We clean shops, railway stations and hospitals, and can no longer staff the large floors.
We need an autonomous floor scrubber robot that wets, scrubs and dries hard floors while the public is about.

1. Volume is 200 a year. Works cost may reach 13,000 euros each, and all tooling together 100,000 euros.
2. It cleans at least 650 m² an hour.
3. It carries 40 litres of clean water and works a three-hour shift without a refill.
4. It runs on 24 V for three hours on a charge, at an average draw of 800 W at most.
5. It passes a doorway 800 mm clear, is at most 1,000 mm long and 1,100 mm high, and turns round in a 1.4 m aisle.
6. It weighs at most 150 kg dry, for our van's tail lift.
7. It keeps scrubbing and drying over the foot and crest of a 1:12 ramp. With a full tank it also drives up, down and stands on a 15 degree loading ramp, wet or dry.
8. It detects people and low obstacles ahead and along both sides. A stop button within reach of a standing adult cuts wheels, brush and water.
9. It charges at our existing stations. Their two contacts meet the robot's front 220 mm above the floor, 44 mm apart. It must also charge from a lead.
10. One person can push it when it is dead. Each hand may push with 250 N.
11. Staff take out the scrubbing brush, the squeegee and the caught dirt daily without tools, and can fill and drain it without power.
12. It lives indoors with dirty water, detergent and knocks from trolleys. A squeegee that catches on a post must not wreck the machine.

The designer's answer:

**Three hours from 40 litres**

A light water feed of 0.25 L/min uses 45 litres in three hours, which is more than the tank holds. So the dirty water must be settled, filtered and used again. Energy is 800 W × 3 h = 2,400 Wh, or 24 V × 100 Ah. A lead battery of that size weighs about 60 kg, and the robot would pass 160 kg. Lithium iron phosphate weighs 22 kg, and the robot comes to about 128 kg dry and 168 kg filled.

**A roller, because a disc is too long**

A 450 mm path at 0.5 m/s, less 50 mm of overlap, gives 0.40 × 0.5 × 3,600 = 720 m²/h. One 450 mm disc needs about 250 mm more length than the 204 mm deep roller deck, which makes the robot about 1,110 mm long. Two small discs fit, but do not throw litter into a tray. I take a 100 mm roller, 450 long.

**Tanks stacked, battery in front**

Tanks one behind the other add 375 mm and break the length limit. Stacked, they share one footprint: clean water below, recovery above. A battery under them would raise the top from 995 to 1,255 mm, so it stands ahead of them, over the castors. The price is less weight on the drive wheels.

The drive axle lies 570 mm behind the nose. Turning on the spot, the front corner sweeps √(234² + 570²) = 616 mm, a circle of 1.23 m.

**Wheels that leave the middle free**

On 15 degrees the slope pulls 168 × 9.81 × sin 15° = 427 N. On 165 mm wheels that is 17.6 N m each, and about 19 with rolling resistance. Separate gearmotors would fill the 364 mm between the wheel towers, where the squeegee's arm must swing. Geared hub motors rated at 20 N m, 30 at peak, stay outside. They have their own bearings and 30 N m brakes, and a lever at the rear frees both brakes by cable. Each flatted axle sits in a folded 6 mm steel tower.

**Brush and squeegee ride on the floor**

The deck hangs on four parallel links, 130 mm long. The lower two are welded to a torsion tube, which keeps it level although its motor sits to one side. A 500 N screw actuator lifts its 15 kg (147 N) by 36 mm. At work the actuator's pin sits in a slot that lets the deck rise 10 mm and sink 14, of which 4 are for wear of the bristles. Over a 1:12 crest the roller, 220 mm from the axle and 210 from the castors, needs 220 × 210 / 430 / 12 = 9 mm.

The squeegee arm pivots near the axle. Its slot gives 7 mm each way at a 90 mm lever, or 21 mm at the blade, 266 mm from the pivot. The ramp asks 211 / 12 = 18 mm.

The brush motor gives 1.65 N m at 1,750 rpm. A 16 to 40 tooth belt turns this into 4.1 N m at 700 rpm. At a friction of 0.5, the deck's weight asks 147 × 0.5 × 0.05 = 3.7 N m.

The squeegee is 670 mm wide, 110 more than the roller on each side, to catch water in turns. It swings 15 degrees each way between two springs. Two knobs hold it in slots open to the rear, so a post pulls it off.

**The water's way round**

A 13 kPa vacuum motor draws air through a standpipe that ends high in the recovery tank, with a float shut-off. Water falls into a basket, spills over a weir, and is pumped back through a 50 micron filter. At 13 kPa the tank's 430 × 232 mm front wall carries 1.3 kN, so this tank has 7 mm walls against 5 for the other. Its larger floor carries 2.5 kN; bending and creep there must be worked out, and ribs added if 7 mm is too thin.

**What 200 a year pays for**

Nine injection moulds for the covers would cost perhaps 360,000 euros. The covers are therefore vacuum formed in 3 mm ABS on simple bucks and trimmed by router. This asks for draft, rounded edges and screws into metal behind the sheet. The tanks are rotationally moulded polyethylene. A shim of 0 to 10 mm between them takes up their scatter.

The frame and most brackets are mild steel, laser cut or sawn, folded or welded, and powder coated. Rails of 40 × 8 flat bar take the cover screws directly. The wet deck and squeegee beam are stainless 304. Camera housings, suction shoe and basket are sintered PA12, which needs no tool. Spindle, bearing housing and pivot post are turned.

**Seeing and stopping**

One lidar looks through a bumper slot at about 150 mm, another hangs under the visor at about 880. Three depth cameras look forward and down, sixteen ultrasonic sensors cover front and flanks, and two more look back. The stop button's two contacts drop the contactor that feeds wheels, brush, vacuum and pumps. The computer is fed ahead of it and stays awake.

**Leads and air**

The battery's poles, the fuses and the contactor are on the right, and the computer sits on the left. Leads to the wet side pass two slots in the floor, shut by slit rubber seals. Leads to the deck have slack for its lift. A 55 m³/h fan carries off an estimated 185 W with a rise of about 10 K.

**Building and servicing it**

The welded frame takes castors, lower lidar and actuators first. Then come the bench-built deck, the squeegee arm, wheels, battery, upper frame, tanks and electronics. Covers go on from the bottom up, the lid and console after the rear cover, and the side panels near the end.

Each day the roller and litter tray come out sideways behind one hand knob each. Basket, float and filter lift out through the tank's mouth. With front panel and light bracket off and the straps unscrewed, the battery slides out forward together with its straps.

**Check against the brief**

1. Cost: not costed; works cost and tooling both need quotes before release. Formed covers, moulded tanks, folded sheet and bought drives serve it.
2. Area rate: 720 m²/h on straight runs leaves a tenth for turns and stops, so 650 isn't shown. A real route must be worked out, and the overlap cut if need be. Drying is to be tested.
3. Water: 40 litres met. The full shift depends on reuse and is to be tested.
4. Charge: 2,400 Wh is exactly 800 W for three hours, with no reserve. Vacuum 350 W, brush 271, computer 45 and pumps 30 leave 104 W for travel, small loads and losses, so a power budget must show whether the draw has to be cut or the battery has to grow. To be tested.
5. Size: met. It is 670 mm wide (about 675 with the squeegee swung), under 870 long, 995 high, and turns in 1.23 m.
6. Mass: met at about 128 kg, to be weighed.
7. Ramps: the 1:12 ramp is met. The deck uses 9 of 10 mm at the crest and, with a worn brush, 9 + 4 = 13 of 14 mm at the foot; the squeegee uses 18 of 21 mm. With only 10 mm of sink the roller would lose the floor at the foot after 1 mm of wear. The brush is changed after 4 mm, at 92 mm across, for at the foot the deck's rear edge, 10 mm up and 120 behind the roller, comes 120 × 9 / 220 = 5 mm nearer the floor. The longer slot costs 4 mm of lift, which can be spared: backing over the 15 degree crest, with the castors swung forward, takes 220 × 270 / 490 × tan 15° = 32.5 of the 36. Motor torque for 15 degrees is met; grip when climbing it wet is to be tested. Standing or braking while facing down it is missed on a wet floor. The drive wheels then carry only about a third of the weight (an estimate), and need a friction of tan 15° × 3 = 0.8. So the controller takes this ramp only with the nose uphill, and backs down it, which asks no more grip than climbing. The buyer has yet to agree. At the foot of that ramp the tail dips 57 mm at the blade against 41 mm of lift, so the squeegee touches and must ride up in its slot. To be tested.
8. Detection: sensors cover front and sides, and detection is to be tested. The upper lidar is shaded straight behind and no camera looks back, so it would reverse blind without the two range sensors in the rear cover, which stop it for people behind. They sit 720 mm up, and a small child or someone crouching close behind may be under their beams. It therefore backs at 0.2 m/s at most, with its beacon flashing, and this too is to be tested. The hazard stays open until a low range sensor, not in the model yet, joins them. The stop button is met, about 960 mm up.
9. Charging: the contacts fit, at 220 mm and 44 mm. The stations' contacts stop at the robot's front, so the robot's own stand flush with it, in two windows of the nose plate; behind a closed plate they would lie 3 mm too far back. The plate is ABS, which can't short them, and is glued on, for screw heads would hold a station off. A capped socket at the rear takes a lead. Whether the stations' voltage suits a lithium battery must be asked of the buyer.
10. Pushing: 250 N gives about 21 MPa in the handle tube, 66 at its bracket's fold and 53 in the bridge below. The joints, and the drag of the geared motors with their brakes freed, are to be tested. Pulled back hard, the robot can rear onto its squeegee, for there is no anti-tip stop. Rollers high enough for the ramp's foot would touch only after the squeegee, so a sign at the grips, not drawn yet, must tell staff to free the brakes first and pull gently. The pull that tips it has to be worked out, and the grips lowered if hands reach it.
11. Daily care: met; filler cap, drain cock and drain hose work by hand. Changing the front blade, however, takes a key for six screws.
12. Knocks: the break-away squeegee is to be tested, and so are the covers against trolleys and detergent. The squeegee's release force must be worked out first.

**Next steps**

Before release, tipping of the full robot on 15 degrees, a pull at the grips with the brakes freed, backing down that ramp wet and charging at a station are to be tested.

design.py (build123d, millimetres) builds the pieces and their assembly, and ends with product, the parts list, where each made piece names the folder of its shop programs. Its other words: bodies: what moves as one, the first standing still; joins: how the copies of a body hold; joints: a tree, each at 0 in the pose drawn; stops: copies that meet at the end of a range; loops: pins that close a linkage; couples: gears, screws, belts and cables; rolls: how it runs on the floor; springs: their two ends; cables: drawn only; order: each copy with the way it comes from, and how far; show: about six seconds of the product at work; along: threaded on before the wire is fixed; slings: cloth or cord fast to two bodies; carries: the load of its use; yearly: how many are made in a year; spec: the ratings, loads, sizes and flows of such a product; drives: what moves each axis; tools: tool points with their payload. Part 1 of 6:

FILE: design.py
"""The nose points to -y, the left side is +x, and the drive axle lies over the origin."""

from functools import cache
from itertools import pairwise
from math import asin, atan2, cos, degrees, hypot, pi, radians, sin, sqrt, tan

from build123d import *


# ---------------------------------------------------------------- sizes: the skin
WALL = 3  # formed ABS
EDGE_R = 4  # on the bucks' edges
CORE = WALL + EDGE_R  # how far under the skin the facets of a buck meet sharply
GAP = 2  # between two covers
DRAFT = 0.018  # slope of the walls that lie along a buck's pull
ROUTED = 3.5  # inside corners left by the trimming cutter
HALF, NOSE, BACK, TOP = 276, -570, 290, 856
INSIDE = HALF - WALL
NOSE_HALF, CORNER_Y = 234, -521  # the two edges of each front corner
SILL, SEAM, KNEE, BROW_Z, EAVE_Z, SHOULDER = 49, 263, 474, 730, 797, 806
BROW_Y, TOP_HALF = -473, 240
FRONT_SEAM, BROW_SEAM, LID_SEAM, BACK_SEAM = -490, -360, -260, 160
WAIST = [(91, 0), (110, 17), (145, 27), (190, 0)]  # height and depth of the groove round the bumper
WAIST_END = {0: -374, 2: -367, 3: -259}  # y at which three of its edges end on the skirt
LIDAR_SLOT = [(140, 129), (140, 170)]
LINER_PLAN, LINER_T, LINER_TOP = [(146, -533), (60, -460)], 2, 185  # black wall behind that slot
NOSE_PLATE = [(138, 200), (116, 241)]
LIGHT_BAND = [(102, 338), (146, 389), (202, 398), (223, 419), (223, 441), (122, 426), (81, 382)]
BAND_BEVEL = 2
BAND_LIP = 5  # flange of the diffuser behind the panel
FRONT_POCKET_Y = -544
SIDE_POCKET = ([(-377, 442), (-278, 442), (-278, 356), (-400, 356)], [(-364, 418), (-304, 418), (-304, 382), (-374, 382)], 253.8)  # rim, floor, x of the floor
SKIRT_POCKET = ([(-119, 218), (-55, 218), (-55, 146), (-119, 146)], [(-112, 207), (-80, 207), (-80, 162), (-112, 162)], 254)
SKIRT_EDGE = [(-328, SILL), (-200, 146), (-122, 146), (-48, 76), (72, 76)]  # arch and wheel guard
BROW_EDGE, BROW_RIDGE, RAMP_FOOT, RAMP_END = (-446, 801), -320, (-464, 737), -313
BEAK_FOOT, BEAK_MID, BEAK_TIP, BEAK_ROOT = (104, -470, 731), (87, -509, 799), (46, -532, 838), (113, -447, 799)
GRILLE_T, GRILLE_ROWS, GRILLE_PITCH = 5, 7, 14
VENT = (55, 773, 42, 64)  # x, z, width and height of the brow's two air inlets behind the grille
REAR_TOP, REAR_SILL, REAR_WALL = 850, 153, 218
BULGE_Z = (445, 522)  # underside of the rear bulge
REAR_OPENING = [(140, REAR_SILL - 10), (140, 240), (115, 265)]
RAIL_SCREW_Y, TOP_SCREW_Y, TOP_SCREW_Z, SEAM_SCREW = (-450, -267, -243, 77, 96), (-234, -100, 35), 774, 12
SKIRT_TAB = (77, 207)
POD_BACK = [(200, 783), (232, 728), (229, 718), (231, 708), (238, 702)]  # with its scallop
POD_BASE = [(98, 795), (182, 795), *POD_BACK, (238, 652), (178, 652), (156, 688), (108, 772)]
POD_BLOCK = [(121, 779), (182, 779), *POD_BACK, (238, 672), (183, 672)]
POD_HALF, POD_EAR, POD_TILT, POD_EYE, POD_BOSS = 305, 12, 30, (143, 734), 9.5
POD_SCREW_YZ = [(113, 785), (172, 787), (199, 661)]
VISOR_HALF, VISOR_TOP_HALF, VISOR_LOW, VISOR_MID, VISOR_TOP = 140, 131, 897, 908, 929
VISOR_REAR, VISOR_JOINT, VISOR_NOSE, VISOR_NOSE_HALF = 148, (-300, -251), -549, 51
VISOR_SCREW_Y, VISOR_SCREW_Z = (-241, -56, 130), 917
CONSOLE_HALF, CONSOLE_FRONT, CONSOLE_REAR, CONSOLE_TOP = 152, 150, 272, 995
CONSOLE_RIDGE, CONSOLE_EAVE = 174, 930
HANDLE_FOOT, HANDLE_TURN, HANDLE_LEAN, HANDLE_RISE, HANDLE_L, HANDLE_D, HANDLE_T = (225, 227), 47, 50, 42, 126, 25, 2
BEACON_Y, UPPER_LIDAR_Y, LOWER_LIDAR_Y, STRUT_Y = 35, -371, -506, -512
BIG_EYE, SMALL_EYE = (54, 27, 27, 20), (32, 17, 15.5, 12)  # range sensors: bezel length and width, pitch of the eyes, panel holes
FILM, NOSE_SEAT = 0.15, 0.25  # adhesive under the range sensors, and what the formed nose may stand proud under its screws
CAMERA_L, CAMERA_W, CAMERA_SCREW_PITCH = 90, 25, 45
USB_WAY = 16  # passes a USB-C plug, 12.35 x 6.5

# ---------------------------------------------------------------- sizes: frame
RAIL_H, RAIL_T = 40, 8  # flat bar, thick enough for the covers' screws
CROSS_W, CROSS_T, CROSS_R = 20, 2, 3  # box tube
RAIL_Y = (-486, 158)
CROSS_Y = (-470, -350, -85, 85)
FRAME_LOW, FRAME_HIGH = SEAM - RAIL_H / 2, SEAM + RAIL_H / 2
PLATE, HEAVY = 4, 6  # plate that takes M4 threads, and plate that takes M6 or carries the robot
FLOOR = FRAME_HIGH + PLATE
LIGHT_WALL, LIGHT_T = -545, 3  # bracket of the light board
SIDE_T, SIDE_TOP, FRAME_END, SHELF, SHELF_Y = 2, 794, 212, 622, (-480, -262)  # upper frame
GROMMET_HOLE, LID_WAY_D, CHARGE_HOLE, PANEL_HOLE = USB_WAY + 4, 26, 30, 22.3  # the last to IEC 60947-5-1
REAR_FLANGE_HALF, SWITCH_Z = 135, 320  # the floor's rear flange carries brake release, charging socket and isolator
CLINCH = {4: (5.4, 7.9, 2), 5: (6.4, 8.7, 2), 6: (8.7, 11, 4)}  # self-clinching nuts: hole, diameter, height
CABLE_SLOT, CABLE_Y, SEAL_T = (120, 96, 24), -238, 3  # x, length and width of the floor's two slots
CABLE_WAYS = {  # x and diameter
    "left wheel": (80, 9), "squeegee": (94, 5), "lidar": (106, 4), "valve": (140, 4), "left skirt": (161, 3),
    "right wheel": (-80, 9), "brush": (-98, 11), "right skirt": (-161, 3),
}
BOX_HALF, BOX_LOW = 218, 100  # castor box
CASTOR_X, CASTOR_Y, CASTOR_D, CASTOR_TRAIL, CASTOR_HOLES = 145, -460, 75, 30, (61.5, 51.5)
TOWER_X = 188
WHEEL_D, WHEEL_W, WHEEL_RIM, WHEEL_FACE = 165, 55, 143, 252
AXLE_Z, AXLE_D, AXLE_FLATS, AXLE_L = WHEEL_D / 2, 16, 13, 26
RELEASE_ARM = 72  # on each hub motor's brake
STRIP_HALF, STRIP_Y, STRIP_R, STRIP_W, STRIP_TOP = 252, (-560, -426), 60, 12, 56

# ---------------------------------------------------------------- sizes: scrub deck
ROLLER_Y, ROLLER_D, ROLLER_L, CORE_D, CORE_BORE, DOG_AF = -220, 100, 450, 64, 56, 20
ROLLER_Z = ROLLER_D / 2
DECK_HALF, DECK_Y, DECK_LOW, DECK_TOP, HOOD_T, HOOD_FRONT, TRAY_T = 228, (-304, -100), 10, 110, 3, -279, 2
DECK_OUT = DECK_HALF + HEAVY
DECK_LIFT, LINK_L, LINK_T, DECK_PIVOT_Y, DECK_PIVOT_Z = 36, 130, 6, -255, (130, 195)
LINK_ANGLE = degrees(asin(DECK_LIFT / 2 / LINK_L))
FRAME_PIVOT_Y = DECK_PIVOT_Y - LINK_L * cos(radians(LINK_ANGLE))
PIVOT_D, PIVOT_L, BUSH_D, BUSH_L, PIVOT_PLAY = 8, 8, 10, 7.5, 0.25  # shoulder screws in polymer bushes
LINK_SHOULDER, LOW_HEAD = 10, 3.5  # between welded parts the shoulder is longer, and the bush floats on it
LINK_PLAY = (LINK_SHOULDER - BUSH_L) / 2
TORSION_AT, TORSION_D, TORSION_T = 70, 20, 2  # tube between the lower links, from their rear ends
BELT_PITCH, BELT_W, BELT_TEETH, MOTOR_TEETH, ROLLER_TEETH, BELT_C = 5, 15, 80, 16, 40, 128.58  # HTD 5M
MOTOR_Y, MOTOR_D, MOTOR_L, MOTOR_SHAFT, MOTOR_PCD = -160, 90, 160, 10, 48
MOTOR_Z = ROLLER_Z + sqrt(BELT_C**2 - (MOTOR_Y - ROLLER_Y) ** 2)
BELT_RADII = [teeth * BELT_PITCH / (2 * pi) for teeth in (ROLLER_TEETH, MOTOR_TEETH)]
BELT_LEAN = asin((BELT_RADII[0] - BELT_RADII[1]) / BELT_C)
BELT_RUN = BELT_C * cos(BELT_LEAN)
BELT_ANGLE = degrees(atan2(MOTOR_Z - ROLLER_Z, MOTOR_Y - ROLLER_Y))
PULLEY_X, PULLEY_HUB, PULLEY_L = DECK_OUT + 3, 8, 28
BEARING_BORE, BEARING_D, BEARING_W = 15, 32, 9  # 6002-2RS
HOUSING_D, HOUSING_L, HOUSING_BORE, HOUSING_PCD, HOUSING_THREAD = 52, 38, 34, 42, 8
END_FLOAT = 0.3  # of the two outer rings in the housing
SPINDLE_SEAT = PULLEY_X + PULLEY_L - DECK_HALF + HOUSING_BORE  # from the pulley's end to the shoulder
SPINDLE_NECK, DOG_L, KEY_W, KEY_L, KEY_DEPTH, KEY_AT = 8, 22, 5, 20, 3, 16
STUB_L, STUB_THREAD, IDLER_PIN_D = 28, 14, 5
SPRAY_Y, SPRAY_Z, SPRAY_W, SPRAY_T, SPRAY_JETS, JET_D, SPRAY_FEED_X = -291, 80, 15, 1.5, 9, 1.5, 125
GUIDE_XY, GUIDE_Z, GUIDE_D = (250, -316), 34, 30
TRAY_FRONT, TRAY_GAP = ROLLER_Y + 54, 1
DECK_PIN_Y, DECK_PIN_Z = -236, 146
ACTUATOR_SHUT, ACTUATOR_EYE, LUG_T, PIN_D = 159, 20, 6, 6
DECK_ACTUATOR_L, LUG_REACH = 195, 22
# Slots at the rods' pins: deck and squeegee lie on the floor by their own weight, over the foot and crest of a 1:12 ramp
DECK_FLOAT, SQUEEGEE_FLOAT = 24, 14  # at work the deck can sink by 14 and rise by 10: the bristles may wear by 4

# ---------------------------------------------------------------- sizes: squeegee
BLADE_HALF, BLADE_H, BEAM_HALF, BEAM_LOW = 335, 58, 312, 18
REAR_R, REAR_APEX, REAR_BLADE_T = 696, 207, 4  # outside of the beam's rear wall
FRONT_R, FRONT_APEX, FRONT_BLADE_T = 1000, 168, 3  # outside of its front wall
BEAM_T, STRAP_T, STRAP_Z, STRAP_H = 3, 2, 34, 20
STUD_X, STRAP_WINDOW_X, FRONT_BOLT_X = (66, 158, 238, 300), (42, 124, 272), (55, 165, 275)
BEAM_TOP = BLADE_H + PLATE
END_SEAL_X, END_SEAL_T, END_BUSH_L = 305, 4, 10
KNOB_XY, SHOE_Y, SHOE_SLOT, SHOE_SCREW_X, SHOE_H = (140, 176), 187, (110, 16), 72, 38
TRAIL_X, TRAIL_Y, TRAIL_D, TRAIL_W, TRAIL_SET = 196, 228, 44, 20, 3
ARM_Y, ARM_Z, ARM_TOP, ARM_FRONT, ARM_HOLE = -55, 125, 110, -86, 6.1  # lift arm
SWING, SQUEEGEE_STROKE = 15, 14  # the swing ends short of the drive wheels
POST_D, SLEEVE_D, SLEEVE_L, POST_COLLAR, POST_BUSH_T = 20, 32, 44, 6, 1.5
LEVER_X, LEVER_Z, SQUEEGEE_ACTUATOR_L = 45, 215, 180
SPRING_X, SPRING_Z, SPRING_TAB_Y, SPRING_D, SPRING_WIRE, SPRING_COILS, SPRING_FREE = 60, 88, 30, 16, 2, 30, 86

# ---------------------------------------------------------------- sizes: tanks, lid and front bay, all
SOLUTION_WALL, RECOVERY_WALL, TANK_R, TANK_EDGE, TANK_FRONT = 5, 7, 15, 8, -215  # the thicker wall bears the full vacuum
SOLUTION_HALF, SOLUTION_REAR, SOLUTION_TOP = 232, 160, 557  # holds 40 L up to the filler
FILLER_XY, FILLER_TOP, FILLER_SHELF, FILLER_HOLE = (-168, 232), 538, (90, 278, 10), 56  # its shelf: width, rear end and edge radius
TANK_SHIM = 5  # 0 to 10, to suit the mouldings: the recovery tank's top then lies against its bars
RECOVERY_HALF, RECOVERY_REAR, RECOVERY_LOW = 215, 152, SOLUTION_TOP + TANK_SHIM
BAY_HALF, BAY_REAR, SUMP_Y, SUMP, SUMP_H = 126, 282, 222, (226, 94), 14  # the recovery tank reaches out over the other, and drains there
FULL_Z, WEIR_Z = 758, 768  # it holds 34 L up to its sensor, and the inlet spills in above that
TANK_FOOT_X, TANK_FOOT_D, TANK_FOOT_H, TANK_CONE_H = 130, 70, 12, 20
NECK_Y, NECK, NECK_TOP, MOUTH = -12, (270, 220), 843, (220, 170, 25)
HOSE_BORE, HOSE_D, HOSE_Y, CUFF_L, PORT_HOLE, PORT_FLANGE, NIPPLE_HOLE, NIPPLE_L = 32, 40, 246, 30, 34, 4, 12, 20
TUBE_BORE, TUBE_D, CUFF_D = 8, 12, 42
OUTLET_BORE, OUTLET_D, OUTLET_HOLE, COCK_AT = 16, 22, 20, (-20, 204, 215)  # drain of the solution tank
PLUGGED = 0.4  # how far the rubber of a push-in fitting is squeezed, each side
GRIPS = 0.94  # the bore of a rubber cuff or grip, as a share of what it is pushed on
RING_BORE, RING_CORD, RING_AT = 33, 2.5, -15  # O-ring of the debris basket
SUCTION_X, SUCTION_Z, DRAIN_X, PARK_X, PARK_Z, ELBOW_LEG, WALL_HOLE = 165, 755, -76, -185, 312, 52, 44
STANDPIPE_XY, STANDPIPE_TOP, STANDPIPE_T, STANDPIPE_R, LEG_T = (-70, -80), 824, 1.5, 48, 2
FLOAT_Y, FLOAT_SEAT, FLOAT_STOP, BALL_D = 16, 788, 20, 40  # the pipe ends so far short of the float's axis
VACUUM_X, VACUUM_Z, VACUUM_Y, EXHAUST_XY, BUFFER_D, BUFFER_H = -150, 700, -290, (-205, -318), 15, 15
INLET_L, SLEEVE_GRIP = 26, 13.5  # of the vacuum motor; how far the sleeve lies on it and on the tank's port
PUMP_X, PUMP_Y, PUMP_PORT, PUMP_PORT_Z, FILTER_D, FILTER_H = 202, (-300, -342), 15, 29, 60, 130
FAN_Y, FAN_W, FAN_H, FAN_PITCH = -432, 60, 25, 50
BATTERY, BATTERY_Y, POLE_X = (330, 230, 260), -399, 140
BATTERY_STRAP_X, BATTERY_STRAP_W, BATTERY_STRAP_T, BATTERY_STRAP_HALF, BATTERY_RECESS = 100, 30, 2, 139, 3
HINGE_Y, HINGE_Z, HINGE_FOOT_Y, LID_OPENS = 258, 874, 235, 45
SPINE_HALF, SPINE_T, BRIM_Z = 52, 3, 900
STAY_X, STAY_FOOT, STAY_HEAD, STAY_STROKE, STAY_OPEN = -232, (-245, 650), (10, 776), 160, 420
STAY_EYE, DRIVER_WAY = 8, 8
GASKET_W, GASKET_H = 12, 9  # squeezed to 7 on the tank's rim
GUTTER_W, GUTTER_H, GUTTER_HALF, GUTTER_T = 52, 11, 268, 2
TANK_BAR_Y, TANK_BAR_T, LID_PLATE_T, MAGNET_Y, MAGNET_H = -165, 3, 3, -204, 15
BOARD, BOARD_AT, BOARD_T, STANDOFF = (120, 90), (0, -425), 1.6, 8
LIGHT_SCREWS_XZ, LIGHT_PLUG_XZ = [(-150, 400), (0, 352), (150, 400)], (-135, 394)
BOARD_PLUGS = {"supply": (-42, 37), "feed pump": (-29, 37), "recycle pump": (-17, 37), "feed valve": (-5, 37), "fan": (7, 37), "deck actuator": (22, 37), "squeegee actuator": (41, 37)}
BOARD_PLUGS |= {"light band": (-40, -37), "beacon": (-28, -37), "rear sensors": (-5, -37), "computer": (18, -37)}
CLEAR = {3: 3.4, 4: 4.5, 5: 5.5, 6: 6.6, 8: 9}  # clearance holes

# ---------------------------------------------------------------- modelling aids
LEFT, RIGHT, AFT, FORE, UP, DOWN = (Vector(v) for v in ((1, 0, 0), (-1, 0, 0), (0, 1, 0), (0, -1, 0), (0, 0, 1), (0, 0, -1)))
STANDING, HANGING = (Align.CENTER, Align.CENTER, Align.MIN), (Align.CENTER, Align.CENTER, Align.MAX)
CUT = Mode.SUBTRACT


def at(point, out=UP, along=None):
    """A place whose z points out, and whose x lies along the given way."""
    return Location(Plane(point, x_dir=along, z_dir=out))


def across(v):
    return Vector(-v.X, v.Y, v.Z)


def pair(*places):
    """The places, and then the same on the other side of the robot."""
    return [*places, *(at(across(p.origin), across(p.z_dir), across(p.x_dir)) for p in map(Plane, places))]


def below(places, depth):
    return [place * Pos(0, 0, -depth) for place in places]


def turned_over(places):
    return [place * Rot(0, 180, 0) for place in places]


def grid(place, dx, dy=0):
    return [place * Pos(x, y) for y in sorted({-dy / 2, dy / 2}) for x in sorted({-dx / 2, dx / 2})]


def point(place, z=0, x=0, y=0):
    return (place * Pos(x, y, z)).position


def ring(place, pcd, count, start=0):
    return [place * Rot(0, 0, start + k * 360 / count) * Pos(pcd / 2, 0) for k in range(count)]


def symmetric(points):
    return [*points, *((-x, y) for x, y in reversed(points))]


def outline(plane, points, r=0):
    with BuildSketch(plane) as sketch:
        Polygon(*points, align=None)
        if r:
            fillet(sketch.vertices(), r)
    return sketch.sketch


def rounded(plane, centre, width, height, r):
    """A rectangle with round corners; a slot if r is half its height or width."""
    with BuildSketch(plane) as sketch:
        with Locations(centre):
            if 2 * r < min(width, height):
                RectangleRounded(width, height, r)
            else:
                SlotOverall(max(width, height), 2 * r, rotation=90 * (height > width))
    return sketch.sketch


def drill(places, d, depth, start=-1):
    """Holes down the z of each place, in the part that is being built."""
    with Locations(*below(places, start)):
        Cylinder(d / 2, depth - start, align=HANGING, mode=CUT)


def boss(places, d, height):
    with Locations(*places):
        Cylinder(d / 2, height, align=STANDING)


def block(x, y, z, mode=Mode.ADD):
    """A box between the given limits, in the part that is being built."""
    with Locations((sum(x) / 2, sum(y) / 2, sum(z) / 2)):
        Box(abs(x[1] - x[0]), abs(y[1] - y[0]), abs(z[1] - z[0]), mode=mode)


def socket_in(places, d, depth=4):
    """Sockets for round plugs, each with its key, in the part that is being built."""
    with BuildSketch(*map(Plane, places), mode=Mode.PRIVATE) as keyed:
        Circle(d / 2)
        with Locations((d / 2, 0)):
            Rectangle(0.3 * d, 0.2 * d, mode=CUT)
    extrude(keyed.sketch, -depth, mode=CUT)


def lathe(profile, mode=Mode.ADD):
    """Revolves (radius, z) points about z, in the part that is being built."""
    revolve(outline(Plane.XZ, profile), Axis.Z, mode=mode)


def folded(plane, points, t, r=None):
    """Section of a folded sheet: points are the corners of one face, the metal lies on their left, r is the inside radius."""
    r, face = r or t, [Vector(p) for p in points]
    ways = [(b - a).normalized() for a, b in pairwise(face)]
    left = [Vector(-w.Y, w.X) for w in ways]
    back = [face[0] + left[0] * t, *(p + (m + n) * (t / (1 + m.dot(n))) for p, (m, n) in zip(face[1:], pairwise(left))), face[-1] + left[-1] * t]
    with BuildSketch(plane) as sketch:
        Polygon(*face, *reversed(back), align=None)
        for p, q, (u, v) in zip(face[1:], back[1:], pairwise(ways)):
            for corner, radius in zip((q, p) if u.cross(v).Z > 0 else (p, q), (r, r + t)):
                fillet(sketch.vertices().sort_by_distance(corner)[0], radius)
    return sketch.sketch


def flange(a, b, base, leg, length, t, r=None, root=20):
    """Adds a flange along the outside corner a to b: base is the way back into the plate, leg the way that the flange stands."""
    a, b = Vector(a), Vector(b)
    line = (b - a).normalized()
    base, leg = ((v - line * v.dot(line)).normalized() for v in (base, leg))
    plane = Plane(a, x_dir=base, z_dir=leg.cross(base))
    tip = plane.to_local_coords(a + leg * length)
    extrude(folded(plane, [(root, 0), (0, 0), (tip.X, tip.Y)], t, r), (b - a).length, dir=line)


def facet(a, b, c, out):
    normal = (Vector(b) - Vector(a)).cross(Vector(c) - Vector(a))
    return Plane(a, z_dir=normal if normal.dot(out) > 0 else -normal)


def limit(way, value):
    """The plane square to an axis at that coordinate, facing the given way."""
    return Plane(Vector(*map(abs, way)) * value, z_dir=way)


def slope(a, b, out):
    """The facet across the robot through two (y, z) points."""
    return facet((0, *a), (1, *a), (0, *b), out)


def upright(a, b, out):
    """The upright facet through two (x, y) points."""
    return facet((*a, 0), (*a, 1), (*b, 0), out)


def flared(way, point, pull):
    """A buck's facet through the point, with draft: it faces the given way, and a little along the pull."""
    return Plane(point, z_dir=way + pull * DRAFT)


def drafted(a, b, out):
    """A flank through two (y, z) points at full width, which widens to the rear."""
    return facet((HALF, *a), (HALF, *b), (HALF + DRAFT, a[0] + 1, a[1]), out)


def spot(plane, x=None, y=None, z=None, along=None):
    """The place on a facet at two of its coordinates."""
    given = (x, y, z)
    point, free = Vector(*(v or 0 for v in given)), Vector(*(v is None for v in given))
    point += free * ((plane.origin - point).dot(plane.z_dir) / free.dot(plane.z_dir))
    return at(point, plane.z_dir, along and along - plane.z_dir * along.dot(plane.z_dir))


def faceted(facets, inset=0, both=True):
    """A block cut back to each facet, less inset; both: on the other side of the robot too."""
    others = [Plane(across(f.origin), z_dir=across(f.z_dir)) for f in facets if both and abs(f.z_dir.X) > 1e-6]
    with BuildPart() as part:
        Box(2400, 2400, 2400)
        for face in facets + others:
            split(bisect_by=face.offset(-inset), keep=Keep.BOTTOM)
    return part.part


def swollen(core, amount):
    with BuildPart() as part:
        add(core)
        offset(amount=amount, kind=Kind.ARC)
    return part.part


def buck(core):
    return swollen(core, EDGE_R)


def skin(core):
    """Adds the sheet as it lies on its forming buck."""
    add(swollen(core, CORE))
    add(buck(core), mode=CUT)


def trim(*limits):
    for plane in limits:
        split(bisect_by=plane, keep=Keep.BOTTOM)


def waist(k, face):
    """The facet of the bumper's groove between its edges k and k + 1, behind an upright face."""
    a, b = (face.origin - face.z_dir * depth + UP * (z - face.origin.Z) for z, depth in WAIST[k : k + 2])
    return facet(a, b, a + face.z_dir.cross(UP), face.z_dir)


def pocket(rim, floor, x):
    """The room that a sensor pocket takes out of a flank's core."""
    middle = sum((Vector(HALF, *p) for p in floor), Vector()) / len(floor)
    walls = [facet((HALF, *rim[k - 1]), (HALF, *rim[k]), (x, *floor[k]), Vector(HALF, *rim[k - 1]) + Vector(HALF, *rim[k]) - middle * 2) for k in range(len(rim))]
    return faceted([limit(RIGHT, x), limit(LEFT, HALF + 10), *walls], -CORE, both=False)


def eyes(places, size):
    return [eye for place in places for eye in grid(place, size[2])]


def arc_y(radius, apex, x):
    """y of an arc of the squeegee at x."""
    return apex - radius + sqrt(radius**2 - x**2)


def on_arc(radius, apex, xs, out, way):
    """Places at strap height on both halves of an arc of the squeegee, that far out from it."""
    normals = [Vector(x, sqrt(radius**2 - x**2)) / radius for x in xs]
    return pair(*(at(Vector(0, apex - radius, STRAP_Z) + n * (radius + out * way), n * way, UP.cross(n)) for n in normals))


# ---------------------------------------------------------------- facets of the skin
FLANK, FACE = limit(LEFT, HALF), limit(FORE, NOSE)
CORNER = upright((NOSE_HALF, NOSE), (HALF, CORNER_Y), LEFT)
FOREHEAD = slope((NOSE, KNEE), (BROW_Y, BROW_Z), FORE)
TEMPLE = facet((NOSE_HALF, NOSE, KNEE), (HALF, CORNER_Y, KNEE), (NOSE_HALF, BROW_Y, BROW_Z), LEFT)
EAVE = facet((TOP_HALF, 0, TOP), (TOP_HALF, 1, TOP), (HALF, 0, SHOULDER), UP)
RIDGE = (TOP_HALF - 1, BROW_RIDGE, TOP - DRAFT * (LID_SEAM - BROW_RIDGE))
GABLE = flared(LEFT, RIDGE, FORE)
RAMP = facet(spot(GABLE, None, *RAMP_FOOT).position, RIDGE, (HALF, RAMP_END, SHOULDER), LEFT)
JAW, REAR_FLANK = flared(LEFT, (HALF, CORNER_Y, 0), FORE), flared(LEFT, (HALF, FRAME_END, 0), AFT)
REAR_DECK = flared(UP, (0, HINGE_FOOT_Y, REAR_TOP), AFT)
BEAK = slope(BEAK_FOOT[1:], BEAK_TIP[1:], FORE)
BEAK_TOP = slope(BEAK_TIP[1:], RIDGE[1:], UP)
CHEEK, UPPER_CHEEK = facet(BEAK_FOOT, BEAK_MID, BEAK_ROOT, LEFT), facet(BEAK_MID, BEAK_TIP, BEAK_ROOT, LEFT)
BULGE = slope((REAR_WALL, BULGE_Z[0]), (BACK, BULGE_Z[1]), DOWN)
BEVEL = facet((VISOR_HALF, 0, VISOR_MID), (VISOR_HALF, 1, VISOR_MID), (VISOR_TOP_HALF, 0, VISOR_TOP), LEFT)
DESK = slope((CONSOLE_RIDGE, CONSOLE_TOP), (CONSOLE_REAR, CONSOLE_EAVE), UP)

# ---------------------------------------------------------------- places: skin
HOME = Location()
BIG_SENSORS = {
    "front": pair(at((166, FRONT_POCKET_Y, 513), FORE, LEFT)),
    "brow": pair(spot(GABLE, None, -414, 798, Vector(0, cos(radians(33)), sin(radians(33))))),
    "side": pair(at((SIDE_POCKET[2], -335, 400), LEFT, FORE)),
    "rear": pair(at((212, BACK, 720), AFT, UP)),
}
SMALL_SENSORS = {
    "brow": pair(spot(FOREHEAD, 165, None, 771, LEFT)),
    "nose": pair(spot(waist(1, FACE), 163, None, 127.5, UP), spot(waist(1, CORNER), 239, None, 127.5, UP)),
    "waist": pair(spot(waist(1, FLANK), None, -435, 127.5, UP)),
    "pocket": pair(at((SKIRT_POCKET[2], -96, 184), LEFT, UP)),
}
SIDE_SCREWS = pair(*(at((HALF, y, SEAM + SEAM_SCREW), LEFT) for y in RAIL_SCREW_Y), *(at((HALF, y, TOP_SCREW_Z), LEFT) for y in TOP_SCREW_Y))
SKIRT_SCREWS = pair(*(at((HALF, y, SEAM - SEAM_SCREW), LEFT) for y in RAIL_SCREW_Y[:-1]), at((HALF, *SKIRT_TAB), LEFT))
FRONT_SCREWS = pair(*(spot(CORNER, x, None, SEAM + SEAM_SCREW) for x in (243, 256)), spot(TEMPLE, 255, None, 579), spot(TEMPLE, 252, None, 562))
NOSE_SCREWS = pair(*(spot(CORNER, x, None, SEAM - SEAM_SCREW) for x in (243, 256)), spot(waist(1, FACE), 194, None, 121))
BROW_SCREWS = pair(spot(RAMP, 249, -410), spot(RAMP, 249, -387))
BEAK_SCREWS = pair(spot(CHEEK, None, -477, 776))
GRILLE = spot(BEAK, 0, None, 783, LEFT)
GRILLE_SCREWS = grid(GRILLE * Pos(0, 0, GRILLE_T - 3), 46)
REAR_SCREWS = grid(at((0, REAR_WALL, 312), AFT, LEFT), 2 * REAR_FLANGE_HALF - 20)
PODS = pair(at(((HALF + 1 + POD_HALF) / 2, *POD_EYE), (0, -cos(radians(POD_TILT)), -sin(radians(POD_TILT))), LEFT))
CAMERAS = [GRILLE * Pos(0, 0, GRILLE_T + 1), *PODS]
CAMERA_SEAT = 4  # wall behind each camera
CAMERA_SCREWS = [screw for place in CAMERAS for screw in grid(place * Pos(0, 0, -CAMERA_W - CAMERA_SEAT) * Rot(0, 180, 0), 0, CAMERA_SCREW_PITCH)]
POD_SCREWS = pair(*(at((HALF + POD_EAR, y, z), LEFT) for y, z in POD_SCREW_YZ))
POD_WAYS = pair(at((HALF, 190, 761), LEFT))  # camera leads
VISOR_SCREWS = pair(*(spot(BEVEL, None, y, VISOR_SCREW_Z) for y in VISOR_SCREW_Y))
CONSOLE_SCREWS = [*(at((x, CONSOLE_FRONT, CONSOLE_TOP - 12), FORE) for x in (-117, 0, 117)), *grid(at((0, CONSOLE_REAR, 890), AFT, LEFT), 274)]
SCREEN, STOP_BUTTON, START_BUTTON = (spot(DESK, x, y, None, RIGHT) for x, y in ((0, 223), (118, 232), (-118, 232)))
HANDLES = pair(spot(REAR_DECK, *HANDLE_FOOT, None, LEFT) * Rot(0, 0, HANDLE_TURN))
HANDLE_AXIS = Rot(0, -HANDLE_LEAN, 0) * Pos(HANDLE_RISE, 0, HEAVY)
HANDLE_HOLES = grid(Pos(-26, 0, HEAVY), 0, 46)
HANDLE_SCREWS = [handle * hole for handle in HANDLES for hole in HANDLE_HOLES]
HINGE_FOOT = spot(REAR_DECK.offset(-WALL), 0, HINGE_FOOT_Y, None, LEFT)
LID_WAY = HINGE_FOOT * Pos(0, 0, HEAVY)  # the console's leads
HINGE_SCREWS = grid(LID_WAY, 58)
SPINE_SCREWS = [*grid(Pos(0, -190, TOP + SPINE_T), 60, 70), *grid(Pos(0, 125, TOP + SPINE_T), 60)]
LID_UNDER = TOP - WALL - LID_PLATE_T
MAGNET_SCREW, MAGNET = Pos(0, MAGNET_Y, TOP + SPINE_T), at((0, MAGNET_Y, LID_UNDER), DOWN)  # the lid's catch
BOOM_Z = BRIM_Z + SPINE_T
BOOM_SCREWS = grid(Pos(0, -222, BOOM_Z + SPINE_T), 160, 50)
CAP_SCREWS = pair(*(at((x, y, BOOM_Z), DOWN) for x, y in ((65, -315), (65, -341), (45, -470))))
STRUT_SCREWS = grid(Pos(0, STRUT_Y, BOOM_Z + SPINE_T), 32)
LIDAR_RISER, LIDAR_PCD = 20, 54
LIDARS = [Pos(0, LOWER_LIDAR_Y, BOX_LOW + HEAVY + LIDAR_RISER), at((0, UPPER_LIDAR_Y, BOOM_Z), DOWN, RIGHT)]
LOWER_LIDAR_SCREWS = ring(at((0, LOWER_LIDAR_Y, BOX_LOW), DOWN, LEFT), LIDAR_PCD, 4, 45)
LIDAR_SOCKETS = [at((0, 0, 0), DOWN, LEFT), at((0, 35, 8), AFT)]
LINER_WAY = at((0, LINER_PLAN[-1][1], (LIDARS[0] * LIDAR_SOCKETS[1]).position.Z), AFT)  # for the lower lidar's plug
UPPER_LIDAR_SCREWS = ring(Pos(0, UPPER_LIDAR_Y, BOOM_Z + SPINE_T), LIDAR_PCD, 4, 45)

# ---------------------------------------------------------------- places: frame and front bay
RAILS = [at((INSIDE - RAIL_T / 2, 0, SEAM), UP, LEFT), at((RAIL_T / 2 - INSIDE, 0, SEAM), DOWN, RIGHT)]
RAIL_HOLES = [at((RAIL_T / 2, y, z), LEFT) for y in RAIL_SCREW_Y for z in (SEAM_SCREW, -SEAM_SCREW)]
TOWERS = [HOME, Rot(0, 0, 180)]
WHEELS = [tower * at((TOWER_X, 0, AXLE_Z), LEFT, AFT) for tower in TOWERS]
CASTORS = [Pos(x, CASTOR_Y, BOX_LOW) * Rot(0, 0, -90) for x in (CASTOR_X, -CASTOR_X)]
CASTOR_SCREWS = [screw for castor in CASTORS for screw in grid(castor * at((0, 0, -2.5), DOWN, LEFT), *CASTOR_HOLES)]
STRIP_LEG_Y = -452
STRIP_LEG_SCREWS = pair(*grid(at((BOX_HALF + 3, STRIP_LEG_Y, 120), LEFT, AFT), 22))
STRIP_SCREWS = pair(*(Pos(x, y, STRIP_TOP + 3) for x, y in ((60, STRIP_Y[0] + STRIP_W / 2), (180, STRIP_Y[0] + STRIP_W / 2), (STRIP_HALF - STRIP_W / 2, -490))))
SIDE_FRAME_SCREWS = pair(*(Pos(243, y, FLOOR + SIDE_T) for y in (-440, -195, 125)))
TANK_BAR_SEATS = pair(*(Pos(257, y, SIDE_TOP) for y in (TANK_BAR_Y + 4, 72, 146)))
TANK_BAR_SCREWS = [seat * Pos(0, 0, t) for seat, t in zip(TANK_BAR_SEATS, 2 * (TANK_BAR_T, PLATE, PLATE))]
GUTTER_SEATS = pair(Pos(257, LID_SEAM + 13, SIDE_TOP))
CABLE_SEAL = Pos(0, CABLE_Y, FLOOR)
BRAKE_RELEASE, CHARGE_SOCKET, ISOLATOR = (at((x, REAR_WALL - WALL, SWITCH_Z), AFT, LEFT) for x in (-25, 32, 89))
RELEASE_WAY = Pos(BRAKE_RELEASE.position.X, 186, FLOOR)
BATTERY_STRAPS = pair(Pos(BATTERY_STRAP_X, BATTERY_Y, FLOOR))
BATTERY_SCREWS = [screw for strap in BATTERY_STRAPS for screw in grid(strap * Pos(0, 0, BATTERY_STRAP_T), 0, 2 * (BATTERY_STRAP_HALF - 8))]
DOCK, DOCK_EAR = at((0, NOSE + WALL + PLATE, 220), AFT, LEFT), 4.5
DOCK_HOLES = grid(Pos(0, 0, DOCK_EAR), 104)
DOCK_SCREWS = [DOCK * hole for hole in DOCK_HOLES]
BRACKET_SCREWS = grid(Pos(0, LIGHT_WALL + 17, FLOOR + LIGHT_T), 120)
LIGHT_BOARD = at((0, LIGHT_WALL - STANDOFF, 0), FORE, LEFT)
LIGHT_SCREWS = [LIGHT_BOARD * Pos(x, z, BOARD_T) for x, z in LIGHT_SCREWS_XZ]
SWITCH_BOARD = Pos(*BOARD_AT, SHELF + STANDOFF)
BOARD_HOLES = grid(Pos(0, 0, BOARD_T), BOARD[0] - 10, BOARD[1] - 10)
BOARD_SCREWS = [SWITCH_BOARD * hole for hole in BOARD_HOLES]
FOOT_T = 3  # mounting feet of the bought units
UNITS = {  # place, size of the case, pitch of its two screws
    "computer": (Pos(162, -426, SHELF), (150, 96, 50), 162),
    "wheel driver": (Pos(162, -315, SHELF), (150, 90, 32), 162),
    "brush driver": (Pos(0, -315, SHELF), (104, 70, 34), 116),
    "contactor": (Pos(-202, -404, FLOOR) * Rot(0, 0, 90), (66, 66, 130), 78),
    "fuse box": (Pos(-202, -493.5, FLOOR) * Rot(0, 0, 90), (66, 66, 90), 78),
    "converter": (Pos(-160, -458, SHELF), (90, 36, 30), 102),
}
UNIT_SCREWS = {name: grid(place * Pos(0, 0, FOOT_T), pitch) for name, (place, size, pitch) in UNITS.items()}
TERMINAL_PITCH = 21  # three rows of three, on contactor and fuse box
PUMPS = [Pos(PUMP_X, PUMP_Y[0], FLOOR), at((PUMP_X, PUMP_Y[1], SHELF - PLATE), DOWN, RIGHT)]
PUMP_FOOT = Pos(0, -30)
PUMP_HOLES = grid(PUMP_FOOT * Pos(0, 0, FOOT_T), 50)
PUMP_SCREWS = [pump * hole for pump in PUMPS for hole in PUMP_HOLES]
FAN = Pos(PUMP_X, FAN_Y, FLOOR)
FAN_HOLES = grid(Pos(0, 0, FAN_H), FAN_PITCH, FAN_PITCH)
FAN_SCREWS, FAN_SOCKET = [FAN * hole for hole in FAN_HOLES], at((-15, -FAN_W / 2, 15), FORE)
BUFFERS = grid(Pos(VACUUM_X, VACUUM_Y - 105, SHELF), 110, 50)
BUFFER_TOPS = below(BUFFERS, -BUFFER_H)
TANK_FEET = pair(Pos(TANK_FOOT_X, 0))
SUCTION_PORT, VACUUM_PORT = at((SUCTION_X, RECOVERY_REAR, SUCTION_Z), AFT, RIGHT), at((VACUUM_X, TANK_FRONT, VACUUM_Z), FORE, LEFT)
DRAIN_PORT, OUTLET = at((DRAIN_X, SUMP_Y, RECOVERY_LOW - SUMP_H), DOWN, AFT), at((-TANK_FOOT_X, 0, FLOOR - TANK_FOOT_H), DOWN)
FILLER, COCK = Pos(*FILLER_XY, FILLER_TOP), at(COCK_AT, AFT, RIGHT)
FEED_NIPPLE, RETURN_NIPPLE, RECYCLE_NIPPLE = (at((PUMP_X - PUMP_PORT - dx, TANK_FRONT, z), FORE, LEFT) for dx, z in ((0, FLOOR + PUMP_PORT_Z), (0, SOLUTION_TOP - 28), (15, SHELF - PLATE - PUMP_PORT_Z)))
LEVEL_SENSORS = [at((x, TANK_FRONT, z), FORE) for x, z in ((125, 330), (50, SOLUTION_TOP - 28), (50, FULL_Z))]  # solution low and full, recovery full
FLOAT_CAGE = Pos(STANDPIPE_XY[0], FLOAT_Y, FLOAT_SEAT)
PARK = at((PARK_X, REAR_WALL, PARK_Z), AFT)
ELBOWS = [Pos(0, SHOE_Y, BEAM_TOP + SHOE_H - 18) * Rot(0, 0, 20), at((PARK_X, HOSE_Y - ELBOW_LEG, PARK_Z), AFT, DOWN)]
VACUUM = at((VACUUM_X, VACUUM_Y, VACUUM_Z), FORE, LEFT)
ELBOW_END = at((ELBOW_LEG + 8, 0, ELBOW_LEG), LEFT)
SIDE_FRAME_NUTS = pair(*turned_over([  # behind the covers' screws
    *below([*SIDE_SCREWS[len(RAIL_SCREW_Y) : len(SIDE_SCREWS) // 2], *FRONT_SCREWS[2:4], *BROW_SCREWS[:2]], WALL + SIDE_T),
    *below(POD_SCREWS[:3], POD_EAR + WALL + SIDE_T),
]))

# ---------------------------------------------------------------- places: deck, squeegee and lid
LINK_X = BOX_HALF + LINK_PLAY + BUSH_L - 1  # outer face of the links
FRAME_PIVOTS = pair(*(at((BOX_HALF, FRAME_PIVOT_Y, z + DECK_LIFT / 2), LEFT) for z in DECK_PIVOT_Z))
DECK_PIVOTS = pair(*(at((LINK_X, DECK_PIVOT_Y, z), LEFT) for z in DECK_PIVOT_Z))
LINKS = pair(*(at((LINK_X, DECK_PIVOT_Y, z), LEFT, (0, -cos(radians(LINK_ANGLE)), sin(radians(LINK_ANGLE)))) for z in DECK_PIVOT_Z))
LINK_BUSHES = [link * Pos(LINK_L, 0) for link in LINKS]
DECK_BUSHES = turned_over(below(DECK_PIVOTS, LINK_X - DECK_HALF))
TORSION_TUBE = LINKS[2] * Pos(TORSION_AT, 0, -2 * LINK_X + 1)
IDLER_SCREW = at((DECK_OUT + 3, ROLLER_Y, ROLLER_Z), LEFT)
ARM_HALF = TOWER_X - HEAVY - LINK_PLAY - 1
ARM_PIVOTS = pair(at((ARM_HALF, ARM_Y, ARM_Z), LEFT))
ARM_BUSHES = pair(at((TOWER_X - HEAVY, ARM_Y, ARM_Z), RIGHT))
HINGE_HALF = SPINE_HALF - SPINE_T - 1 - PIVOT_PLAY
LID_PIVOTS = pair(at((HINGE_HALF, HINGE_Y, HINGE_Z), LEFT))
LID_BUSHES = pair(at((SPINE_HALF - SPINE_T, HINGE_Y, HINGE_Z), RIGHT))
STAY_PIVOTS = [at((STAY_X - side * LINK_SHOULDER / 2, *point), LEFT * side) for side, point in ((1, STAY_FOOT), (-1, STAY_HEAD))]
STAY_L = hypot(STAY_HEAD[0] - STAY_FOOT[0], STAY_HEAD[1] - STAY_FOOT[1])
STAY = at((STAY_X, *STAY_FOOT), (0, STAY_HEAD[0] - STAY_FOOT[0], STAY_HEAD[1] - STAY_FOOT[1]), LEFT)
STAY_TUBE = STAY * Pos(0, 0, STAY_L)
ACTUATORS = [at((0, DECK_PIN_Y, DECK_PIN_Z + DECK_ACTUATOR_L), DOWN, LEFT), at((LEVER_X, ARM_Y + SQUEEGEE_ACTUATOR_L, LEVER_Z), FORE, RIGHT)]
RODS = [place * Pos(0, 0, length) for place, length in zip(ACTUATORS, (DECK_ACTUATOR_L, SQUEEGEE_ACTUATOR_L))]
CLEVIS_PINS = [at(place.position + LEFT * ACTUATOR_EYE / 2, LEFT) for place in (*ACTUATORS, *RODS)]
DRIVE_SIDE = at((-DECK_OUT, ROLLER_Y, ROLLER_Z), RIGHT, (0, cos(radians(BELT_ANGLE)), sin(radians(BELT_ANGLE))))  # x points to the motor
MOTOR = DRIVE_SIDE * Pos(BELT_C, 0, -HEAVY)
MOTOR_SCREWS = ring(DRIVE_SIDE * Pos(BELT_C, 0), MOTOR_PCD, 4, 45)
HOUSING = DRIVE_SIDE * Pos(0, 0, -HEAVY) * Rot(180, 0, 0)
HOUSING_SCREWS = ring(DRIVE_SIDE, HOUSING_PCD, 4, 45)
HOUSING_HOLES = ring(at((0, 0, 0), DOWN, LEFT), HOUSING_PCD, 4, 45)
GUARD_LUG = 5
GUARD_SCREWS = [DRIVE_SIDE * Pos(x, y, GUARD_LUG) for x, y in ((42, 45), (42, -45), (BELT_C + 40, 0))]
BELT = DRIVE_SIDE * Pos(0, 0, PULLEY_X - DECK_OUT + (PULLEY_HUB + PULLEY_L - BELT_W) / 2)
MESH = [degrees(pi / 2 - BELT_LEAN - s / r) for s, r in zip((0, -BELT_RUN % BELT_PITCH), BELT_RADII)]  # each pulley's groove lies on a tooth of the belt

PULLEYS = [DRIVE_SIDE * Pos(x, 0, PULLEY_X - DECK_OUT) * Rot(0, 0, turn) for x, turn in zip((0, BELT_C), MESH)]
SPINDLE = PULLEYS[0] * Pos(0, 0, PULLEY_L) * Rot(180, 0, 0)
ROLLER = SPINDLE * Pos(0, 0, PULLEY_X + PULLEY_L - ROLLER_L / 2)
BEARINGS = [HOUSING, HOUSING * Pos(0, 0, HOUSING_BORE - BEARING_W), at((DECK_OUT - STUB_L + BEARING_W, ROLLER_Y, ROLLER_Z), RIGHT)]
IDLER = at((DECK_OUT, ROLLER_Y, ROLLER_Z), RIGHT)
IDLER_KNOB, IDLER_PIN = at((DECK_OUT + 3, -184, 103), LEFT), at((DECK_HALF, -284, 56), LEFT)
TRAY_KNOB, TRAY_PIN = at((DECK_OUT + 3, -132, 96), LEFT), at((-DECK_OUT, -125, 55), LEFT)
GUIDE_ROLLERS = pair(at((*GUIDE_XY, GUIDE_Z), DOWN, LEFT))
GUIDE_TABS = [Pos(0, 0, GUIDE_Z), Pos(0, 0, GUIDE_Z + HEAVY) * Rot(0, 180, 0)]
FEED_VALVE = Pos(170, -200, DECK_TOP)
VALVE_HOLES = grid(Pos(0, 0, FOOT_T), 46)
VALVE_SCREWS = [FEED_VALVE * hole for hole in VALVE_HOLES]
JETS = [at(((k - SPRAY_JETS // 2) * ROLLER_L / SPRAY_JETS, 0, -SPRAY_W / 2), DOWN) for k in range(SPRAY_JETS)]
SPRAY_NIPPLE = Pos(SPRAY_FEED_X, SPRAY_Y, SPRAY_Z + SPRAY_W / 2)
CARRIER_TOP = BEAM_TOP + PLATE
POST = Pos(0, ARM_Y, CARRIER_TOP)
SLEEVE = POST * Pos(0, 0, POST_COLLAR + POST_BUSH_T)
POST_BUSHES = [SLEEVE * Rot(180, 0, 0), SLEEVE * Pos(0, 0, SLEEVE_L)]
POST_L = POST_COLLAR + SLEEVE_L + 2 * POST_BUSH_T + 0.3
KNOBS = pair(Pos(*KNOB_XY, CARRIER_TOP))
SHOE_SCREWS = grid(Pos(0, SHOE_Y - 2, BEAM_TOP + 4), 2 * SHOE_SCREW_X)
END_BOLTS = pair(at((BEAM_HALF - 14, 131.7, BLADE_H), DOWN))
END_BUSHES = turned_over(below(END_BOLTS, PLATE))
END_TURN = (asin(END_SEAL_X / REAR_R) + asin(END_SEAL_X / FRONT_R)) / 2
END_GAP = (arc_y(FRONT_R, FRONT_APEX, END_SEAL_X), arc_y(REAR_R, REAR_APEX, END_SEAL_X))  # between the blades
END_SEALS = [at((side * END_SEAL_X, sum(END_GAP) / 2, 0), (cos(END_TURN), -side * sin(END_TURN), 0), (side * sin(END_TURN), cos(END_TURN), 0)) for side in (1, -1)]
STUDS = on_arc(REAR_R, REAR_APEX, STUD_X, REAR_BLADE_T + STRAP_T, 1)
STRAP_WINDOWS = on_arc(REAR_R, REAR_APEX, STRAP_WINDOW_X, REAR_BLADE_T + STRAP_T, 1)
FRONT_BOLTS = on_arc(FRONT_R, FRONT_APEX, FRONT_BOLT_X, FRONT_BLADE_T + STRAP_T, -1)
TRAIL_BOLT_YZ = [(206, 71), (206, 53)]
TRAIL_SCREWS = pair(*(at((TRAIL_X + PLATE, y, z), LEFT) for y, z in TRAIL_BOLT_YZ))
TRAIL_AXLES = pair(at((TRAIL_X + PLATE, TRAIL_Y, TRAIL_D / 2), LEFT))
SPRING_L = SPRING_TAB_Y - ARM_FRONT - PLATE
SPRINGS = pair(at((SPRING_X, ARM_FRONT + PLATE, SPRING_Z), AFT))


# ---------------------------------------------------------------- covers, vacuum formed on bucks and trimmed on a router
def buck_ends(low, high):
    """Top and bottom of a buck that is pulled forward, beyond where its sheet is trimmed."""
    return [flared(DOWN, (0, NOSE, low - 20), FORE), flared(UP, (0, NOSE, high + 20), FORE)]


@cache
def front_core():
    rim = KNEE + 3
    inner, outer, low, high = (136, FRONT_POCKET_Y, 495), (197, FRONT_POCKET_Y, 495), (103, NOSE, rim), (226, NOSE, rim)
    walls = [facet(low, high, inner, DOWN), upright(low[:2], inner[:2], RIGHT), upright(high[:2], outer[:2], LEFT), slope((FRONT_POCKET_Y, 531), (FRONT_POCKET_Y - 5, 536), UP)]
    jowl = drafted((CORNER_Y, KNEE), (spot(TEMPLE, HALF, None, BROW_Z).position.Y, BROW_Z), LEFT)
    recess = faceted([limit(AFT, FRONT_POCKET_Y), limit(FORE, NOSE - 30), *walls], -CORE, both=False)
    with BuildPart() as core:
        add(faceted([JAW, jowl, FACE, CORNER, FOREHEAD, TEMPLE, *buck_ends(SEAM, BROW_Z), limit(AFT, BROW_SEAM + 20)], CORE))
        add([recess, recess.mirror(Plane.YZ)], mode=CUT)
    return core.part


def band_outline(y, grow=0):
    with BuildSketch(Plane.XZ.offset(-y)) as sketch:
        Polygon(*symmetric(LIGHT_BAND), align=None)
        fillet(sketch.vertices(), ROUTED + 1)
        if grow:
            offset(amount=grow)
    return sketch.sketch


def front_edge():
    return [(FRONT_SEAM - 0.5, SEAM), (BROW_SEAM - 0.5, BROW_Z)]


def make_front_panel():
    with BuildPart() as part:
        skin(front_core())
        trim(limit(DOWN, SEAM + GAP / 2), limit(UP, BROW_Z - GAP / 2), slope(*front_edge(), AFT))
        extrude(band_outline(NOSE), WALL, dir=AFT, mode=CUT)
        chamfer(max(part.faces().sort_by(Axis.Y)[0].inner_wires(), key=lambda wire: wire.length).edges(), BAND_BEVEL)
        drill(eyes(BIG_SENSORS["front"], BIG_EYE), BIG_EYE[3], WALL + 1)
        drill(FRONT_SCREWS, CLEAR[5], WALL + 1)
    return part.part


@cache
def nose_core():
    faces = [upright((HALF, CORNER_Y), (HALF + 1.2, FRONT_SEAM), LEFT), FACE, CORNER]
    limits = [*faces, *buck_ends(SILL, SEAM), limit(AFT, FRONT_SEAM + 20)]
    with BuildPart() as core:
        for k in range(len(WAIST) - 1):
            add(faceted(limits + [waist(k, face) for face in faces], CORE))
        # the post that the lidar's slot cuts in two
        add(faceted([FACE, facet((68, NOSE, 91), (46, NOSE, 132), (85, NOSE + 18, 110), LEFT), limit(DOWN, 80), limit(UP, 150), limit(AFT, NOSE + 40)], CORE))
        add(faceted([FACE, facet((57, NOSE, 190), (46, NOSE, 168), (68, NOSE + 13, 168), LEFT), limit(DOWN, 140), limit(UP, 200), limit(AFT, NOSE + 40)], CORE))
    return core.part


def nose_windows():
    return [outline(Plane.XZ.offset(-NOSE), symmetric(points), ROUTED + 1) for points in (NOSE_PLATE, LIDAR_SLOT)]


def make_nose():
    with BuildPart() as part:
        skin(nose_core())
        trim(limit(DOWN, SILL), limit(UP, SEAM - GAP / 2), limit(AFT, FRONT_SEAM - GAP / 2))
        for window in nose_windows():
            extrude(window, 40, dir=AFT, mode=CUT)
        drill(eyes(SMALL_SENSORS["nose"], SMALL_EYE), SMALL_EYE[3], WALL + 1)
        drill(NOSE_SCREWS, CLEAR[5], WALL + 1)
    return part.part


@cache
def side_core():
    with BuildPart() as core:
        block((HALF - 35, HALF - CORE), (FRONT_SEAM - 30, BACK_SEAM + 30), (SEAM - 30, EAVE_Z + 30))
        add(pocket(*SIDE_POCKET), mode=CUT)
    return core.part


def side_edge():
    """The front of the side panel, from the main seam up to the lid."""
    return [(FRONT_SEAM + 1, SEAM + GAP / 2), (BROW_SEAM + 0.5, BROW_Z - 1), (LID_SEAM + 1, EAVE_Z - GAP / 2)]


def side_outline():
    edge, rear = side_edge(), BACK_SEAM - GAP / 2
    return outline(Plane.YZ.offset(HALF), [*edge[::-1], (rear, edge[0][1]), (rear, edge[-1][1])])


@cache
def make_left_panel():
    with BuildPart() as part:
        skin(side_core())
        extrude(side_outline(), 30, both=True, mode=Mode.INTERSECT)
        drill(eyes(BIG_SENSORS["side"][:1], BIG_EYE), BIG_EYE[3], WALL + 1)
        drill([*SIDE_SCREWS, POD_SCREWS[0]], CLEAR[5], POD_EAR + WALL + 1)
    return part.part


def make_right_panel():
    return mirror(make_left_panel(), Plane.YZ)


@cache
def skirt_core():
    end = facet(*((HALF - WAIST[k][1], y, WAIST[k][0]) for k, y in WAIST_END.items()), AFT)
    groove = [Plane(f.origin, z_dir=-f.z_dir) for f in (waist(k, FLANK) for k in range(len(WAIST) - 1))]
    with BuildPart() as core:
        block((HALF - 42, HALF - CORE), (FRONT_SEAM - 30, BACK_SEAM + 30), (SILL - 30, SEAM + 30))
        add(pocket(*SKIRT_POCKET), mode=CUT)
        add(faceted([*groove, end, limit(LEFT, HALF + 10), limit(FORE, FRONT_SEAM - 50)], -CORE, both=False), mode=CUT)
    return core.part


def skirt_outline():
    front, rear, high = FRONT_SEAM + GAP / 2, BACK_SEAM - GAP / 2, SEAM - GAP / 2
    with BuildSketch(Plane.YZ.offset(HALF)) as sketch:
        Polygon((front, SILL), *SKIRT_EDGE, (rear, REAR_SILL), (rear, high), (front, high), align=None)
        for corner in SKIRT_EDGE:
            fillet(sketch.vertices().sort_by_distance(corner)[0], 8)
    return sketch.sketch


@cache
def make_left_skirt():
    with BuildPart() as part:
        skin(skirt_core())
        extrude(skirt_outline(), 34, both=True, mode=Mode.INTERSECT)
        drill(eyes([SMALL_SENSORS["waist"][0], SMALL_SENSORS["pocket"][0]], SMALL_EYE), SMALL_EYE[3], WALL + 1)
        drill(SKIRT_SCREWS, CLEAR[5], WALL + 1)
    return part.part


def make_right_skirt():
    return mirror(make_left_skirt(), Plane.YZ)


@cache
def brow_core():
    limits = [buck_ends(BROW_Z, TOP)[0], flared(UP, RIDGE, FORE)]
    eave = facet(RIDGE, (TOP_HALF, LID_SEAM, TOP), (HALF, LID_SEAM, SHOULDER), UP)
    flank = drafted((spot(RAMP, HALF, None, BROW_Z).position.Y, BROW_Z), (RAMP_END, SHOULDER), LEFT)
    body = [*limits, limit(AFT, LID_SEAM + 20), FOREHEAD, TEMPLE, eave, slope(BROW_EDGE, RIDGE[1:], UP)]
    with BuildPart() as core:
        add(faceted([*body, GABLE], CORE))
        add(faceted([*body, flank, RAMP], CORE))
        add(faceted([*limits, limit(AFT, LID_SEAM + 20), BEAK, BEAK_TOP, CHEEK, UPPER_CHEEK], CORE))
    return core.part


def brow_window():
    return rounded(Plane.XZ.offset(-BEAK_TIP[1]), (0, GRILLE.position.Z + 1), CAMERA_W + 4, 86, 10)
